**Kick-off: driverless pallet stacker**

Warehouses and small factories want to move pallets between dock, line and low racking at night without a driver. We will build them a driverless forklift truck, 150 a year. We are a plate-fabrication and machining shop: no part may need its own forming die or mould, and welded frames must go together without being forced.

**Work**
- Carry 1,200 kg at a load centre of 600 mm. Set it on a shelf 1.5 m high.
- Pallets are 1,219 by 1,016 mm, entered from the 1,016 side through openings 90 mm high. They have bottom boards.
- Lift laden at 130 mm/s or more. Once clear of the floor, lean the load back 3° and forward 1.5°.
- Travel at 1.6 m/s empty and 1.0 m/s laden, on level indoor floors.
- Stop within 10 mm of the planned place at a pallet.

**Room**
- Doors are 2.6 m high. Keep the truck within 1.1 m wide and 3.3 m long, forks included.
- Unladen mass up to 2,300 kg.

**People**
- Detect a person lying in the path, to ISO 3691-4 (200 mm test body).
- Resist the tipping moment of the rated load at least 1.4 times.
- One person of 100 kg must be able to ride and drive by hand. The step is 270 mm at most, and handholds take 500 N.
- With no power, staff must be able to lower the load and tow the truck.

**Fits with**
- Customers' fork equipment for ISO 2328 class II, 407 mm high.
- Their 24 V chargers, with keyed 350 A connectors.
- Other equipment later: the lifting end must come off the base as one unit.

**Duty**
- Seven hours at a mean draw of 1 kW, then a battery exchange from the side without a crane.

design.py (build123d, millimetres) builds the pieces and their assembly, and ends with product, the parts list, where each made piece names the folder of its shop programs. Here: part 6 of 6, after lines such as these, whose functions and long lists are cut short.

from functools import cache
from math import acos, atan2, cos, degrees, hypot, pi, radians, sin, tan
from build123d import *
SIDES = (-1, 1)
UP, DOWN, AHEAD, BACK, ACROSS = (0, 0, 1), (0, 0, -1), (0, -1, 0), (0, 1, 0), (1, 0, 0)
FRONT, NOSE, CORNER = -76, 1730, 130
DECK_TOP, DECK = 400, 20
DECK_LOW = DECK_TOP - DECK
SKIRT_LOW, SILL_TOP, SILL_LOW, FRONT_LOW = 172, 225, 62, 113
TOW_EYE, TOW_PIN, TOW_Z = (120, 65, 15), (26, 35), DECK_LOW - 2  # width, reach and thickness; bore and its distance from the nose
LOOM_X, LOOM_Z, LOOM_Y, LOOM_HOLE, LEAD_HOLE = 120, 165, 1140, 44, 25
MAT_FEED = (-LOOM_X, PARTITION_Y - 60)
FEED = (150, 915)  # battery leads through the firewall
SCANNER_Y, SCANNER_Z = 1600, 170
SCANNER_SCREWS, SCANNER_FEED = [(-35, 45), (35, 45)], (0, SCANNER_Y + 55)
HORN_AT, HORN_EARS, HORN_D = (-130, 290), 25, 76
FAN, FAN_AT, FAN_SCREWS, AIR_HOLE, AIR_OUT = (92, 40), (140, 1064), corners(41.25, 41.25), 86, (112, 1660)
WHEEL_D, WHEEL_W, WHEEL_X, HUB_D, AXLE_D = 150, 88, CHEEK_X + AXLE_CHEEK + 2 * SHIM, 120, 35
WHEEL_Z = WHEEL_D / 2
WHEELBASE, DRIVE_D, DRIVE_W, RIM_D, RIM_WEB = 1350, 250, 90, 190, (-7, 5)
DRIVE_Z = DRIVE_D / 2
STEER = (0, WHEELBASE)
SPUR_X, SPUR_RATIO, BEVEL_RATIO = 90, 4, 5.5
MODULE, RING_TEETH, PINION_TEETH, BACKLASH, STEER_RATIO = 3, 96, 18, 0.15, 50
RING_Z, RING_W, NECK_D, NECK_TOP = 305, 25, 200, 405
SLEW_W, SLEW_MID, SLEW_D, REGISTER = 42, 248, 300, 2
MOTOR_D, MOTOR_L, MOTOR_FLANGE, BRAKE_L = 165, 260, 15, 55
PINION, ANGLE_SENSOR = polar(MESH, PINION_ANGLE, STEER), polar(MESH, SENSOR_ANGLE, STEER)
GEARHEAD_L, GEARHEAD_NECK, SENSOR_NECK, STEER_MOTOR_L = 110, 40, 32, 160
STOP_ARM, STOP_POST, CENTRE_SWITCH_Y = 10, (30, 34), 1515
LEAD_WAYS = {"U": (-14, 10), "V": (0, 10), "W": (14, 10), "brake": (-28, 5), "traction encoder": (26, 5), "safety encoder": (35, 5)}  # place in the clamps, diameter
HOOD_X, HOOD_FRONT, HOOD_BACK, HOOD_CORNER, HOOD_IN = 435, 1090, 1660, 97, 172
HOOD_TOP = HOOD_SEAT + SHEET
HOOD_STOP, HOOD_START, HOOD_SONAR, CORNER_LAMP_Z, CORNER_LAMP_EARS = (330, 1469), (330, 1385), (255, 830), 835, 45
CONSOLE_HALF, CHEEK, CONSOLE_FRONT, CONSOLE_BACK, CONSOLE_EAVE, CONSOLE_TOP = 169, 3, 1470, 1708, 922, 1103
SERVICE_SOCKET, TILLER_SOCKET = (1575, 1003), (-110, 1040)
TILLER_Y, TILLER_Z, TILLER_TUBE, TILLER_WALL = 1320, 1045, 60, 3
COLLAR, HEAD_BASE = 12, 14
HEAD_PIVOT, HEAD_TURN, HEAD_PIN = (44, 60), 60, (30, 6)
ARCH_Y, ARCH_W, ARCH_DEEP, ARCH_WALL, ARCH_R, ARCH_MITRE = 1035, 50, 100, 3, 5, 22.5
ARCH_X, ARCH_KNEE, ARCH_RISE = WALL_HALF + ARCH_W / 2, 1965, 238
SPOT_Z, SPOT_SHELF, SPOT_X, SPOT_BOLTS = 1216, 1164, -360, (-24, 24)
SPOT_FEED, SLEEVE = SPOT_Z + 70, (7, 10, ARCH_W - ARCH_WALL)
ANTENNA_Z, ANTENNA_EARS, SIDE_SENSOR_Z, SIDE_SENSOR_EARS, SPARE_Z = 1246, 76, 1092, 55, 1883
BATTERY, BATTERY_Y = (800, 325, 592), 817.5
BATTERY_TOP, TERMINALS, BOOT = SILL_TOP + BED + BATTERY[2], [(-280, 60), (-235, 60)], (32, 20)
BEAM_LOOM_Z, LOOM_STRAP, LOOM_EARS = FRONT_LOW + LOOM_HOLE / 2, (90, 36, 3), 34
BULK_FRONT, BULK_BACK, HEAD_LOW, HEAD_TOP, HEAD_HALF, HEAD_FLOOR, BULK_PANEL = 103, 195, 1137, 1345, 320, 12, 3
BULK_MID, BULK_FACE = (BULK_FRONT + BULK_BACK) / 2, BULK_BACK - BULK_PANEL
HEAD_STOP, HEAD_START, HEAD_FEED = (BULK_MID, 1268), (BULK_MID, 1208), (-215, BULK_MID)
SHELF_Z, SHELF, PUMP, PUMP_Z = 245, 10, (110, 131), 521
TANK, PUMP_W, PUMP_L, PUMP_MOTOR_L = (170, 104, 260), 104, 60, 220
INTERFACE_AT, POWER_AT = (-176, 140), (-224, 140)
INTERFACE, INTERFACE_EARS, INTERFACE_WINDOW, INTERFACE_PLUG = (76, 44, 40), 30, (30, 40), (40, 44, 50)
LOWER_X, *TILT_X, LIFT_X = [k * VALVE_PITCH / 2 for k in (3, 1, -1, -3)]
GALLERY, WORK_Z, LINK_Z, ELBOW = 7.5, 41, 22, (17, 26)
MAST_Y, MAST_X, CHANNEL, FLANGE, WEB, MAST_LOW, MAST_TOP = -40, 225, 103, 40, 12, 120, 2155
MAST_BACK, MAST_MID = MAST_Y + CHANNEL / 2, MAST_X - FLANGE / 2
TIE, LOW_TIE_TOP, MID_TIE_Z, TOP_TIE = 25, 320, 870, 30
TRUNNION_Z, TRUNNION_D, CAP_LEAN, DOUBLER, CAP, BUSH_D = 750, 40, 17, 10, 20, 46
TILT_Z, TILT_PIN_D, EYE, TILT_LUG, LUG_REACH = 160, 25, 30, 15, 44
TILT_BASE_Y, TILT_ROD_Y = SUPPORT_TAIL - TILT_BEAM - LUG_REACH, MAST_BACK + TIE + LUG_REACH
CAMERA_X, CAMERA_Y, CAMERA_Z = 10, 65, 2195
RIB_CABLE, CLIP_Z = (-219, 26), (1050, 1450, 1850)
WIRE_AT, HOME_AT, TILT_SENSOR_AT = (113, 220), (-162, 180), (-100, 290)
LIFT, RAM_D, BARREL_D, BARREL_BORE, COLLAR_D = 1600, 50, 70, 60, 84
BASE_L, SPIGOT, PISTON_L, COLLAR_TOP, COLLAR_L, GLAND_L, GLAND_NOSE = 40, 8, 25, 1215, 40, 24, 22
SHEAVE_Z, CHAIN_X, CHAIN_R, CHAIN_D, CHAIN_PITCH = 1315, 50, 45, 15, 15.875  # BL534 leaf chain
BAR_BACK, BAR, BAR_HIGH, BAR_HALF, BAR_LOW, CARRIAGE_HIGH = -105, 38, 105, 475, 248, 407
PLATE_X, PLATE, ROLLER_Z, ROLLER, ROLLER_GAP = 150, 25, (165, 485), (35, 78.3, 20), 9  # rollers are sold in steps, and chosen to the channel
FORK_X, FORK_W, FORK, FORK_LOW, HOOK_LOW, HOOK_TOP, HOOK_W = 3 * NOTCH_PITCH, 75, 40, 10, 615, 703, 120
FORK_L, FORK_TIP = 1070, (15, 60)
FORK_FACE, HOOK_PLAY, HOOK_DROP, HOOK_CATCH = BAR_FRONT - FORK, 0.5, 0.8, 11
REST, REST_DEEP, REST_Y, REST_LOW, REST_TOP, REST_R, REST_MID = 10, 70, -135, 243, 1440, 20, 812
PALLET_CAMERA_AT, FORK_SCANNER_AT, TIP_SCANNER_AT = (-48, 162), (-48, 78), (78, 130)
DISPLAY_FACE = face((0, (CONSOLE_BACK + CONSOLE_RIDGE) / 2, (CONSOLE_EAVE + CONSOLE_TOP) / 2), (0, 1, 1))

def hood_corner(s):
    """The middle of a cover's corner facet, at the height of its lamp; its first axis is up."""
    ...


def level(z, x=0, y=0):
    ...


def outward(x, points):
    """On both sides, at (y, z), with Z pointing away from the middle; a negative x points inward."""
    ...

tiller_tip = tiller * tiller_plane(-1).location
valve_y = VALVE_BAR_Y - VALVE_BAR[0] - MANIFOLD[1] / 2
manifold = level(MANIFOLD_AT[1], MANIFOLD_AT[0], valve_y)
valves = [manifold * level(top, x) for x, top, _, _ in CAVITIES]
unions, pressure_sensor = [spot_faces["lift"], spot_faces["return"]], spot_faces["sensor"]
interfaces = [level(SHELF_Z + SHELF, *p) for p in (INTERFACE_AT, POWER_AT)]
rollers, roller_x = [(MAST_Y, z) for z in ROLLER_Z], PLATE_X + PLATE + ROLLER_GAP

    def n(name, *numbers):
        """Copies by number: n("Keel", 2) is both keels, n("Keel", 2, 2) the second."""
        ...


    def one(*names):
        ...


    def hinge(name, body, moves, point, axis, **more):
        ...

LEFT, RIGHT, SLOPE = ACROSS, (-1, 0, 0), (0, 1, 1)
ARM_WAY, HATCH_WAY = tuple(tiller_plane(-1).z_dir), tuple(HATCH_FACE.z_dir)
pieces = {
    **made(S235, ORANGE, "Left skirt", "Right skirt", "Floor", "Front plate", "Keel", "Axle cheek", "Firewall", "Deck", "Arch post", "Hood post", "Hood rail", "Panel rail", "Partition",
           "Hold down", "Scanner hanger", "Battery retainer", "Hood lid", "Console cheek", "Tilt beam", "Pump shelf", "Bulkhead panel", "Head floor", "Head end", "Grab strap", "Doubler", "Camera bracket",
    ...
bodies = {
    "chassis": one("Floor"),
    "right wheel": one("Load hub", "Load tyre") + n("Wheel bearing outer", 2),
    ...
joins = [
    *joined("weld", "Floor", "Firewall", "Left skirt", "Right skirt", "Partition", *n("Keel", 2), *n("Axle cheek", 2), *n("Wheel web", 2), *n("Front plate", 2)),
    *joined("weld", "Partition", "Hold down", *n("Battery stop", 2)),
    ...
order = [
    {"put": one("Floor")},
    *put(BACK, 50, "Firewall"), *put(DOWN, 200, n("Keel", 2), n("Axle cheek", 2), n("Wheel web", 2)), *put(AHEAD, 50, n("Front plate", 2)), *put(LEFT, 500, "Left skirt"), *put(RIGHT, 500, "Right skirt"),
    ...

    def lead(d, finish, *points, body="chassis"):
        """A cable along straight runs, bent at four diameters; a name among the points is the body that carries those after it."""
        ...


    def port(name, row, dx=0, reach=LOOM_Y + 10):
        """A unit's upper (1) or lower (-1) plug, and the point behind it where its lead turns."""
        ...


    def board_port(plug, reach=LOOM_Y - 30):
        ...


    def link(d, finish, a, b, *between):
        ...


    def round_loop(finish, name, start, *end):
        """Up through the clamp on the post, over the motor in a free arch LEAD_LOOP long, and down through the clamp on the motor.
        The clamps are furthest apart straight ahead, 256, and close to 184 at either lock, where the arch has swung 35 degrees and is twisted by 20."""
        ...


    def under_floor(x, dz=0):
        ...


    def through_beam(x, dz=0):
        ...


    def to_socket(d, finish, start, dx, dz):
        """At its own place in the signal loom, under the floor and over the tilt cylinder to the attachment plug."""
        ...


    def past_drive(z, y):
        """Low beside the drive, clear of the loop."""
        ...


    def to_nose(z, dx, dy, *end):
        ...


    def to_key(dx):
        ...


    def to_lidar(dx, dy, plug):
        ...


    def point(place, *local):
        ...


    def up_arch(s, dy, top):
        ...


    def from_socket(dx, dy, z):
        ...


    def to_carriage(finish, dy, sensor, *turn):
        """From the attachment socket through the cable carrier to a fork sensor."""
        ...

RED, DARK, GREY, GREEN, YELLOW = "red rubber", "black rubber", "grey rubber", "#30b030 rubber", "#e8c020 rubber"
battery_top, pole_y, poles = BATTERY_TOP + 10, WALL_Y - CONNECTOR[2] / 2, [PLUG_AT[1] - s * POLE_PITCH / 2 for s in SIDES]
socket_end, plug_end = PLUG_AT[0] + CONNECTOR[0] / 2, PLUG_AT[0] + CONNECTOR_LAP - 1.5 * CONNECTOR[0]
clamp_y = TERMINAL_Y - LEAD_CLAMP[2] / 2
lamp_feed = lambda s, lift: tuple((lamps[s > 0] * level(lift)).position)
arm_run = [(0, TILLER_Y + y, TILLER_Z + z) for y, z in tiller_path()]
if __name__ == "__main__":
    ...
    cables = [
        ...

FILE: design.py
        # 24 V power
        *[lead(12, finish, (x, BATTERY_Y + y, battery_top), (x, BATTERY_Y + y, z), (x, pole_y, z), (plug_end, pole_y, z)) for finish, (x, y), z in zip((RED, DARK), TERMINALS, poles)],
        *[lead(12, finish, (socket_end, pole_y, z), (socket_end + 24, pole_y, z), (socket_end + 64, pole_y - 48, z), (FEED[0] + dx, pole_y - 48, FEED[1] - dx), (FEED[0] + dx, end[1][1], FEED[1] - dx), *end[::-1])
          for finish, z, dx, end in zip((RED, DARK), poles, (-6, 6), (port("Main fuse", 1, -8, 1100), port("Traction controller", 1, 30, 1180)))],
        link(12, RED, port("Main fuse", -1, 0, 1125), port("Contactor", 1, 0, 1125)),
        link(12, RED, port("Contactor", -1, 12, 1122), port("Traction controller", 1, -30, 1122)),
        link(12, RED, port("Contactor", -1, -12, 1120), port("Pump fuse", -1, -15, 1120)), link(12, RED, port("Pump fuse", 1, -36, 1110), port("Pump controller", 1, 30, 1124)),
        link(12, DARK, port("Traction controller", 1, 10, 1130), port("Pump controller", 1, -30, 1130), (170, 1130, 548), (-190, 1130, 548)),
        link(6, RED, port("Contactor", -1, -20, 1108), port("Steering fuse", -1, 0, 1108)), link(6, RED, port("Steering fuse", 1, 0, 1095), port("Steering controller", 1, 40, 1095)),
        link(6, DARK, port("Pump controller", 1, -12, 1108), port("Steering controller", -1, -12, 1108)),
        link(4, RED, port("Main fuse", -1, -10, 1075), port("Control fuse", -1, 0, 1075)), link(4, DARK, port("Traction controller", 1, 20, 1100), port("Converter", -1, 0, 1100)),
        lead(4, RED, *port("Control fuse", 1, 0, 1120), *to_key(-3)), lead(4, RED, *port("Converter", 1, -30, 1140), *to_key(3)),
        link(4, RED, port("Converter", 1, -38, 1092), port("Traction controller", 1, -14, 1098)), link(4, RED, port("Traction controller", 1, -6, 1094), port("Pump controller", 1, 12, 1094)),
        link(4, RED, port("Pump controller", 1, 4, 1096), port("Steering controller", -1, 4, 1096)),
        *[round_loop(DARK, phase, port("Traction controller", -1, x)[:1], (x, clamp_y, NECK_TOP + MOTOR_L - 10)) for phase in "UVW" for x, _ in [LEAD_WAYS[phase]]],
        lead(9, DARK, *port("Steering controller", 1, 20, PINION[1]), (-20, PINION[1], 720), (-20, PINION[1], DECK_TOP + GEARHEAD_L + STEER_MOTOR_L)),
        *[lead(12, finish, *port("Pump controller", -1, dx - 20, LOOM_Y), *through_beam(dx - LOOM_X), (dx - LOOM_X, 340, BEAM_LOOM_Z), (POWER_AT[0] + dx, 230, BEAM_LOOM_Z),
               (POWER_AT[0] + dx, POWER_AT[1], BEAM_LOOM_Z), point(interfaces[1], dx, 0, -INTERFACE_PLUG[2])) for finish, dx in ((RED, 7), (DARK, -7))],
        *[lead(12, finish, point(interfaces[1], dx, 0, INTERFACE[2]), (POWER_AT[0] + dx, POWER_AT[1], 590 - dx), (dx - 8, 100, 720 - dx), (dx - 8, 100, 910 + dx),
               (PUMP[0] - 2 * dx, PUMP[1], 910 + dx), (PUMP[0] - 2 * dx, PUMP[1], PUMP_Z + PUMP_L + PUMP_MOTOR_L + 20)) for finish, dx in ((RED, 7), (DARK, -7))],

        # 24 V control (two cores each), CAN and Ethernet under the hood
        link(6, GREY, port("Converter", 1, 20, 1135), port("Safety controller", -1, 0, 1135)),
        link(6, GREY, port("Converter", 1, 0, 1125), port("Computer", -1, 30, 1125)),
        link(6, GREY, port("Converter", -1, -30, 1095), board_port("supply", 1095)),
        link(5, GREY, port("Computer", -1, 10, 1120), port("Network switch", -1, 0, 1120)),
        link(5, GREEN, port("Computer", 1, 30, 1120), port("Network switch", 1, -10, 1120)),
        link(5, GREEN, port("Safety controller", 1, -35, 1130), port("Network switch", 1, -3, 1130)),
        link(5, YELLOW, port("Safety controller", -1, -35, 1130), port("Contactor", 1, 16, 1130)),
        link(8, YELLOW, port("Safety controller", -1, -20, 1138), board_port("commands", 1130)),
        link(5, GREY, port("Computer", -1, -30, 1115), port("Steering controller", 1, -30, 1115)),
        link(5, GREY, port("Steering controller", -1, -35, 1100), port("Pump controller", 1, -40, 1100)),
        link(5, GREY, port("Pump controller", -1, 38, 1100), port("Traction controller", -1, -38, 1100)),
        link(5, YELLOW, port("Safety controller", -1, -28, 1140), port("Traction controller", 1, 42, 1140)), link(5, YELLOW, port("Traction controller", -1, -44, 1108), port("Pump controller", -1, 44, 1108)),
        round_loop(GREY, "brake", [*board_port("brake"), (200, LOOM_Y - 30, 490)], (-28, clamp_y, NECK_TOP + MOTOR_L + 35), (-28, 69, NECK_TOP + MOTOR_L + 35)),
        *[round_loop(GREEN, name, start, (x, clamp_y, z), (x - 22, 27, z))
          for name, start in (("traction encoder", port("Traction controller", -1, 36)[:1]), ("safety encoder", [*port("Safety controller", -1, 42, 1150), (327, 1150, 660)]))
          for x, z in [(LEAD_WAYS[name][0], NECK_TOP + MOTOR_L + BRAKE_L + 12)]],
        lead(5, GREY, *port("Steering controller", -1, 35, 1250), (-150, 1250, 560), (-150, ANGLE_SENSOR[1], 560), (*ANGLE_SENSOR, 560), (*ANGLE_SENSOR, DECK_TOP + 42)),
        lead(5, YELLOW, *port("Safety controller", -1, 28, 1160), *past_drive(540, ANGLE_SENSOR[1]), (ANGLE_SENSOR[0] + 12, ANGLE_SENSOR[1], 540), (ANGLE_SENSOR[0] + 12, ANGLE_SENSOR[1], DECK_TOP + 42)),
        lead(4, YELLOW, *port("Safety controller", -1, 20, 1160), *past_drive(500, 1590), (0, 1590, DECK_TOP + 26), (0, CENTRE_SWITCH_Y + 35, DECK_TOP + 26)),
        lead(4, GREY, *port("Converter", -1, 14, 1150), *to_nose(508, 6, 0)), lead(4, YELLOW, *port("Safety controller", -1, 14, 1160), *to_nose(516, 0, 6)),
        lead(4, GREY, *port("Safety controller", -1, -14, 1160), *to_nose(524, -6, 0, (-50, SCANNER_Y + 16, HORN_AT[1]), (HORN_AT[0] + HORN_D / 2, SCANNER_Y + 16, HORN_AT[1]))),
        *[lead(4, GREY, *port("Converter", -1, 26 + 4 * s, 1112), (x, LOOM_Y, 560), (x, LOOM_Y, DECK_LOW - 25), (x, FAN_AT[1] + FAN[0] / 2, DECK_LOW - 25)) for s in SIDES for x in [s * LOOM_X - 15]],
        lead(6, GREEN, *port("Network switch", -1, 10, 1160), (-146, 1160, 757), (-146, SCANNER_FEED[1], 757), (*SCANNER_FEED, 600), (*SCANNER_FEED, SCANNER_Z + 92)),
        lead(6, GREY, *port("Computer", 1, 10, 1200), (-135, 1200, 860), (-135, 1540, 860), (-80, 1540, 935), tuple((DISPLAY_FACE.location * level(-40, -80)).position)),
        lead(4, GREY, *port("Computer", 1, -5, 1210), (-125, 1210, 880), (-125, 1500, 880), (TILLER_SOCKET[0], CONSOLE_FRONT + 30, 950), (TILLER_SOCKET[0], CONSOLE_FRONT + 30, TILLER_SOCKET[1] - 10)),
        *[lead(4, GREY, *port("Computer", 1, -15, 1176), (s * 140, 1176, 895), (s * 140, SERVICE_SOCKET[0], 895), (s * 140, SERVICE_SOCKET[0], SERVICE_SOCKET[1] - 10)) for s in SIDES],
        lead(6, DARK, (TILLER_SOCKET[0], CONSOLE_FRONT - 30, TILLER_SOCKET[1]), (TILLER_SOCKET[0], TILLER_Y + 85, TILLER_SOCKET[1]), (0, TILLER_Y + 85, TILLER_Z + 12), (0, arm_run[1][1], arm_run[1][2] + 16), *arm_run[2:4], tuple((tiller_tip * level(COLLAR)).position)),
        *[lead(5, YELLOW, *port("Safety controller", 1, 10 * s + dx, 1160 + dx), (s * x, 1160 + dx, 860), (s * x, y, 860), (s * x, y, HOOD_TOP - 40)) for s in SIDES for (x, y), dx in ((HOOD_STOP, 0), (HOOD_START, 8))],
        *[lead(4, GREY, *port("Computer", -1, -10, 1176), (s * HOOD_SONAR[0], 1176, HOOD_SONAR[1]), (s * HOOD_SONAR[0], HOOD_BACK - 40, HOOD_SONAR[1])) for s in SIDES],
        *[lead(4, GREY, *port("Safety controller", -1, 35, 1170), (s * 290, 1170, CORNER_LAMP_Z - 30), tuple(hood_corner(s).offset(-120).origin), tuple(hood_corner(s).origin)) for s in SIDES],

        # Inside the arch
        lead(6, "#208070 rubber", *port("Network switch", 1, 10), *to_lidar(-2.5, 4, 0)), lead(4, DARK, *port("Converter", 1, 38), *to_lidar(3.5, -7, 25)),
        *[lead(5, GREY, *port("Safety controller", 1, -20), *up_arch(s, -2, ARCH_KNEE), lamp_feed(s, -ARCH_W / 2), lamp_feed(s, 0)) for s in SIDES],
        *[lead(4, GREY, *port("Computer", 1, dx), *up_arch(-1, dy, z), (-ARCH_X, ARCH_Y + s * ARCH_DEEP / 2, z)) for dx, dy, z, s in ((-30, -6.5, ANTENNA_Z, -1), (-38, 6.5, SIDE_SENSOR_Z, 1))],
        lead(4, GREY, *port("Safety controller", 1, -27), *up_arch(-1, 2.5, SPOT_FEED), (-400, ARCH_Y, SPOT_FEED), (SPOT_X, ARCH_Y - 65, SPOT_FEED), (SPOT_X, ARCH_Y - 65, SPOT_SHELF + 65), (SPOT_X, ARCH_Y - 36, SPOT_SHELF + 65)),

        # Signal looms to the attachment, and on from its socket
        to_socket(10, GREY, [*port("Safety controller", -1, -8, LOOM_Y + 30), (LOOM_X + 7, LOOM_Y, 600)], 7, 0),
        to_socket(7, GREY, [*board_port("valves"), (LOOM_X - 7, LOOM_Y - 30, 501)], -7, 0),
        to_socket(6, GREY, [*port("Converter", -1, -16), (LOOM_X, LOOM_Y + 11, 560)], 0, -11),
        *[to_socket(5, GREEN, [*port("Network switch", -1, plug, 1124), (LOOM_X + dx, LOOM_Y - dz, 640)], dx, dz) for plug, dx, dz in ((-15, -10, 9), (-10, -9, -8), (-5, 10, 10), (5, 9, -10))],
        lead(4, YELLOW, *port("Safety controller", -1, 8, LOOM_Y + 20), (LOOM_X, LOOM_Y - 11, 600), *under_floor(LOOM_X, 11), (LOOM_X, MAT_FEED[1], LOOM_Z + 11), (*MAT_FEED, LOOM_Z + 11), (*MAT_FEED, SILL_TOP)),
        *[lead(4, GREY, *from_socket(-14, -8, 600), (x, y - 32, 700), (x, y - 32, z), (x, y, z)) for x, y, z in [point(valve, 0, -34, 38) for valve in valves]],

        lead(4, GREY, *from_socket(-14, 8, 600), (16, valve_y + 10, 750), point(pressure_sensor, 0, 0, 46), point(pressure_sensor, 0, 0, 24)),
        *[lead(4, YELLOW, *from_socket(-16, 0, 560), (-228, BULK_MID - 25, 700), (-228, BULK_MID - 25, 960), (*HEAD_FEED, 1050), (*HEAD_FEED, z), (s * (HEAD_HALF - 40), BULK_MID, z)) for s in SIDES for _, z in (HEAD_STOP, HEAD_START)],
        lead(5, DARK, *from_socket(-14, -22, 560), "mast", (-236, 70, 700), (-236, 26, 850), (*RIB_CABLE, 950), (*RIB_CABLE, 1900), (-236, 34, 1980), (-238, 64, 2070), (-238, 64, MAST_TOP + 18), (CAMERA_X - 22, 135, CAMERA_Z), (CAMERA_X - 22, CAMERA_Y + 24, CAMERA_Z)),
        lead(4, GREY, *from_socket(16, -8, 350), "mast", (TILT_SENSOR_AT[0], MAST_BACK + TIE + 11, 380), (TILT_SENSOR_AT[0], MAST_BACK + TIE + 11, TILT_SENSOR_AT[1] + 20)),
        lead(4, GREY, *from_socket(8, -24, 335), "mast", (HOME_AT[0], MAST_BACK + TIE + 15, 335), (HOME_AT[0], MAST_BACK + TIE + 15, HOME_AT[1] + 6.5)),
        lead(4, GREY, *from_socket(16, 8, 440), "mast", (-60, 55, 440), (WIRE_AT[0] + 20, 55, 400), (WIRE_AT[0] + 20, 0, 360), (WIRE_AT[0] + 20, 0, WIRE_AT[1] + 42)),
        to_carriage(GREEN, 5, PALLET_CAMERA_AT, (PALLET_CAMERA_AT[0], BAR_BACK + 15, 200)), to_carriage(YELLOW, 0, FORK_SCANNER_AT, (FORK_SCANNER_AT[0], BAR_BACK + 15, 130)), to_carriage(GREEN, -5, TIP_SCANNER_AT),
    ]

    product = {
        "name": "AutoGuide MAX-N pallet stacker",
        "yearly": 150,
        "pieces": pieces,
        "bodies": bodies,
        "joins": joins,
        "tolerances": {"together": [["Keel", "Mast support"], ["Mast support", "Doubler"], ["Mast support", "Trunnion cap"], ["Doubler", "Trunnion cap"]]},
        "joints": [
            hinge("steering", "chassis", "drive unit", (*STEER, DECK_LOW - SLEW_W / 2), UP, range=[-90, 90]),
            hinge("traction", "drive unit", "drive wheel", (*STEER, DRIVE_Z), ACROSS),
            hinge("layshaft", "drive unit", "layshaft", (SPUR_X, WHEELBASE, 250), UP),
            hinge("traction rotor", "drive unit", "traction rotor", (*STEER, NECK_TOP), UP),
            hinge("steering pinion", "chassis", "steering pinion", (*PINION, DECK_TOP), UP),
            hinge("steering rotor", "chassis", "steering rotor", (*PINION, DECK_TOP + GEARHEAD_L), UP),
            hinge("encoder pinion", "chassis", "encoder pinion", (*ANGLE_SENSOR, DECK_TOP), UP),
            *[hinge(name, "chassis", name, (s * (WHEEL_X + WHEEL_W / 2), 0, WHEEL_Z), ACROSS) for s, name in zip(SIDES, ("right wheel", "left wheel"))],
            hinge("control head", "chassis", "control head", point(tiller_tip, 0, 0, COLLAR + HEAD_BASE), ARM_WAY, range=[-HEAD_TURN, HEAD_TURN], holds_by="hand"),
            hinge("tilt", "chassis", "mast", (0, MAST_Y, TRUNNION_Z), ACROSS, range=[-4, 2], after={"lift": 150}),
            hinge("tilt barrel", "chassis", "tilt barrel", (0, TILT_BASE_Y, TILT_Z), ACROSS),
            {"name": "tilt rod", "type": "slide", "on": "tilt barrel", "moves": "tilt rod", "at": (0, TILT_BASE_Y - 112, TILT_Z), "axis": AHEAD},
            {"name": "lift", "type": "slide", "on": "mast", "moves": "carriage", "at": (0, MAST_Y, ROLLER_Z[0]), "axis": UP, "range": [0, LIFT]},
            {"name": "ram", "type": "slide", "on": "mast", "moves": "ram", "at": (0, MAST_Y, COLLAR_TOP), "axis": UP, "range": [0, LIFT / 2]},
            *[hinge(f"sheave {k}", "ram", f"sheave {k}", (s * CHAIN_X, MAST_Y, SHEAVE_Z), ACROSS) for k, s in enumerate(SIDES, 1)],
            *[hinge(f"roller {k}", "carriage", f"roller {k}", tuple(p.position), ACROSS) for k, p in enumerate(outward(roller_x + ROLLER[2] / 2, rollers), 1)],
        ],
        "stops": [{"joint": "lift", "at": LIFT, "between": one("Lift piston", "Gland")},
                  {"joint": "ram", "at": LIFT / 2, "between": one("Lift piston", "Gland")}, {"joint": "lift", "at": 0, "between": one("Lift piston", "Cylinder base")},
                  *[{"joint": "control head", "at": s * HEAD_TURN, "between": one("Control head", "Control base")} for s in SIDES]],
        "loops": [{"between": ["tilt rod", "mast"], "at": (0, TILT_ROD_Y, TILT_Z), "axis": ACROSS}],
        "couples": [
            {"follows": "layshaft", "drive": "traction", "ratio": BEVEL_RATIO, "between": one("Gearbox layshaft", "Gearbox output"), "unit": True},
            {"follows": "traction rotor", "drive": "layshaft", "ratio": -SPUR_RATIO, "between": one("Gearbox input", "Gearbox layshaft"), "unit": True},
            *[{"follows": name.lower(), "drive": "steering", "ratio": -RING_TEETH / PINION_TEETH, "between": one(name, "Ring gear")} for name in ("Steering pinion", "Encoder pinion")],
            {"follows": "steering rotor", "drive": "steering pinion", "ratio": STEER_RATIO, "between": one("Steering input", "Steering output"), "unit": True},
            {"follows": "ram", "drive": "lift", "ratio": 0.5, "cable": True},  # the two leaf chains
        ],
        "drives": [
            {"joint": "steering", "by": one("Steering stator", "Steering rotor"), "rated": 290, "peak": 580, "speed": 60},
            {"joint": "traction", "by": one("Traction stator", "Traction rotor"), "rated": 165, "peak": 320, "speed": 818, "brake": True},
            {"joint": "tilt", "by": one("Tilt barrel", "Tilt rod"), "rated": 18000, "peak": 21000, "speed": 2, "brake": True},  # held by the cylinder's valves, not by a brake
            {"joint": "lift", "by": one("Cylinder barrel", "Lift piston"), "rated": 15700, "peak": 17600, "speed": 150, "brake": True},  # 160 and 180 bar, halved by the chains; held by the poppet valves
        ],
        "tools": [{"on": "Fork-1", "at": (0, FORK_FACE - 600, FORK_LOW + FORK), "payload_kg": 1200}],
        "rolls": {"along": AHEAD, "wheels": [["right wheel", "Load tyre-1"], ["left wheel", "Load tyre-2"], ["traction", "Drive tyre-1"]]},
        "cables": cables,
        "order": order,
        "show": [
            {"move": {"steering": 60}, "seconds": 0.6}, {"move": {"steering": -40}, "seconds": 0.8}, {"move": {"steering": 0}, "seconds": 0.4}, {"move": {"roll": 700}, "seconds": 1.2},
            {"move": {"lift": 150, "tilt": -4}, "seconds": 0.7}, {"move": {"lift": LIFT}, "seconds": 1.8}, {"move": {"tilt": 1}, "seconds": 0.5}, {"move": {"roll": 0, "lift": 300, "tilt": 0}, "seconds": 1.5},
        ],
        "carries": [{"on": n("Fork", 2), "newtons": 11800}, {"on": one("Mat"), "newtons": 1000}],
        "spec": {
            "grams": 2000000,
            "size": [2 * (BAR_HALF + REST), NOSE + TOW_EYE[1] - FORK_FACE + FORK_L, 2360], "volts": 24, "watts": 6200,
            "loads": [{"in": "Cylinder barrel-1", "bar": 180}, {"in": "Manifold-1", "bar": 180}, {"on": "Control head-1", "newtons": 400, "way": DOWN}, {"on": "Grab strap-1", "newtons": 500, "way": RIGHT}],
            "flows": [
                {"of": "hydraulic oil", "bar": 180, "in": (0, MAST_Y + BARREL_D / 2 + 40, LOW_TIE_TOP + 22), "out": (0, MAST_Y + RAM_D / 2 + 2.5, COLLAR_TOP - 100)},
                {"of": "hydraulic oil", "bar": 180, "in": point(unions[0], 0, 0, 24), "out": point(manifold, LOWER_X, 0, LINK_Z), "bore": 6}],
        },
    }
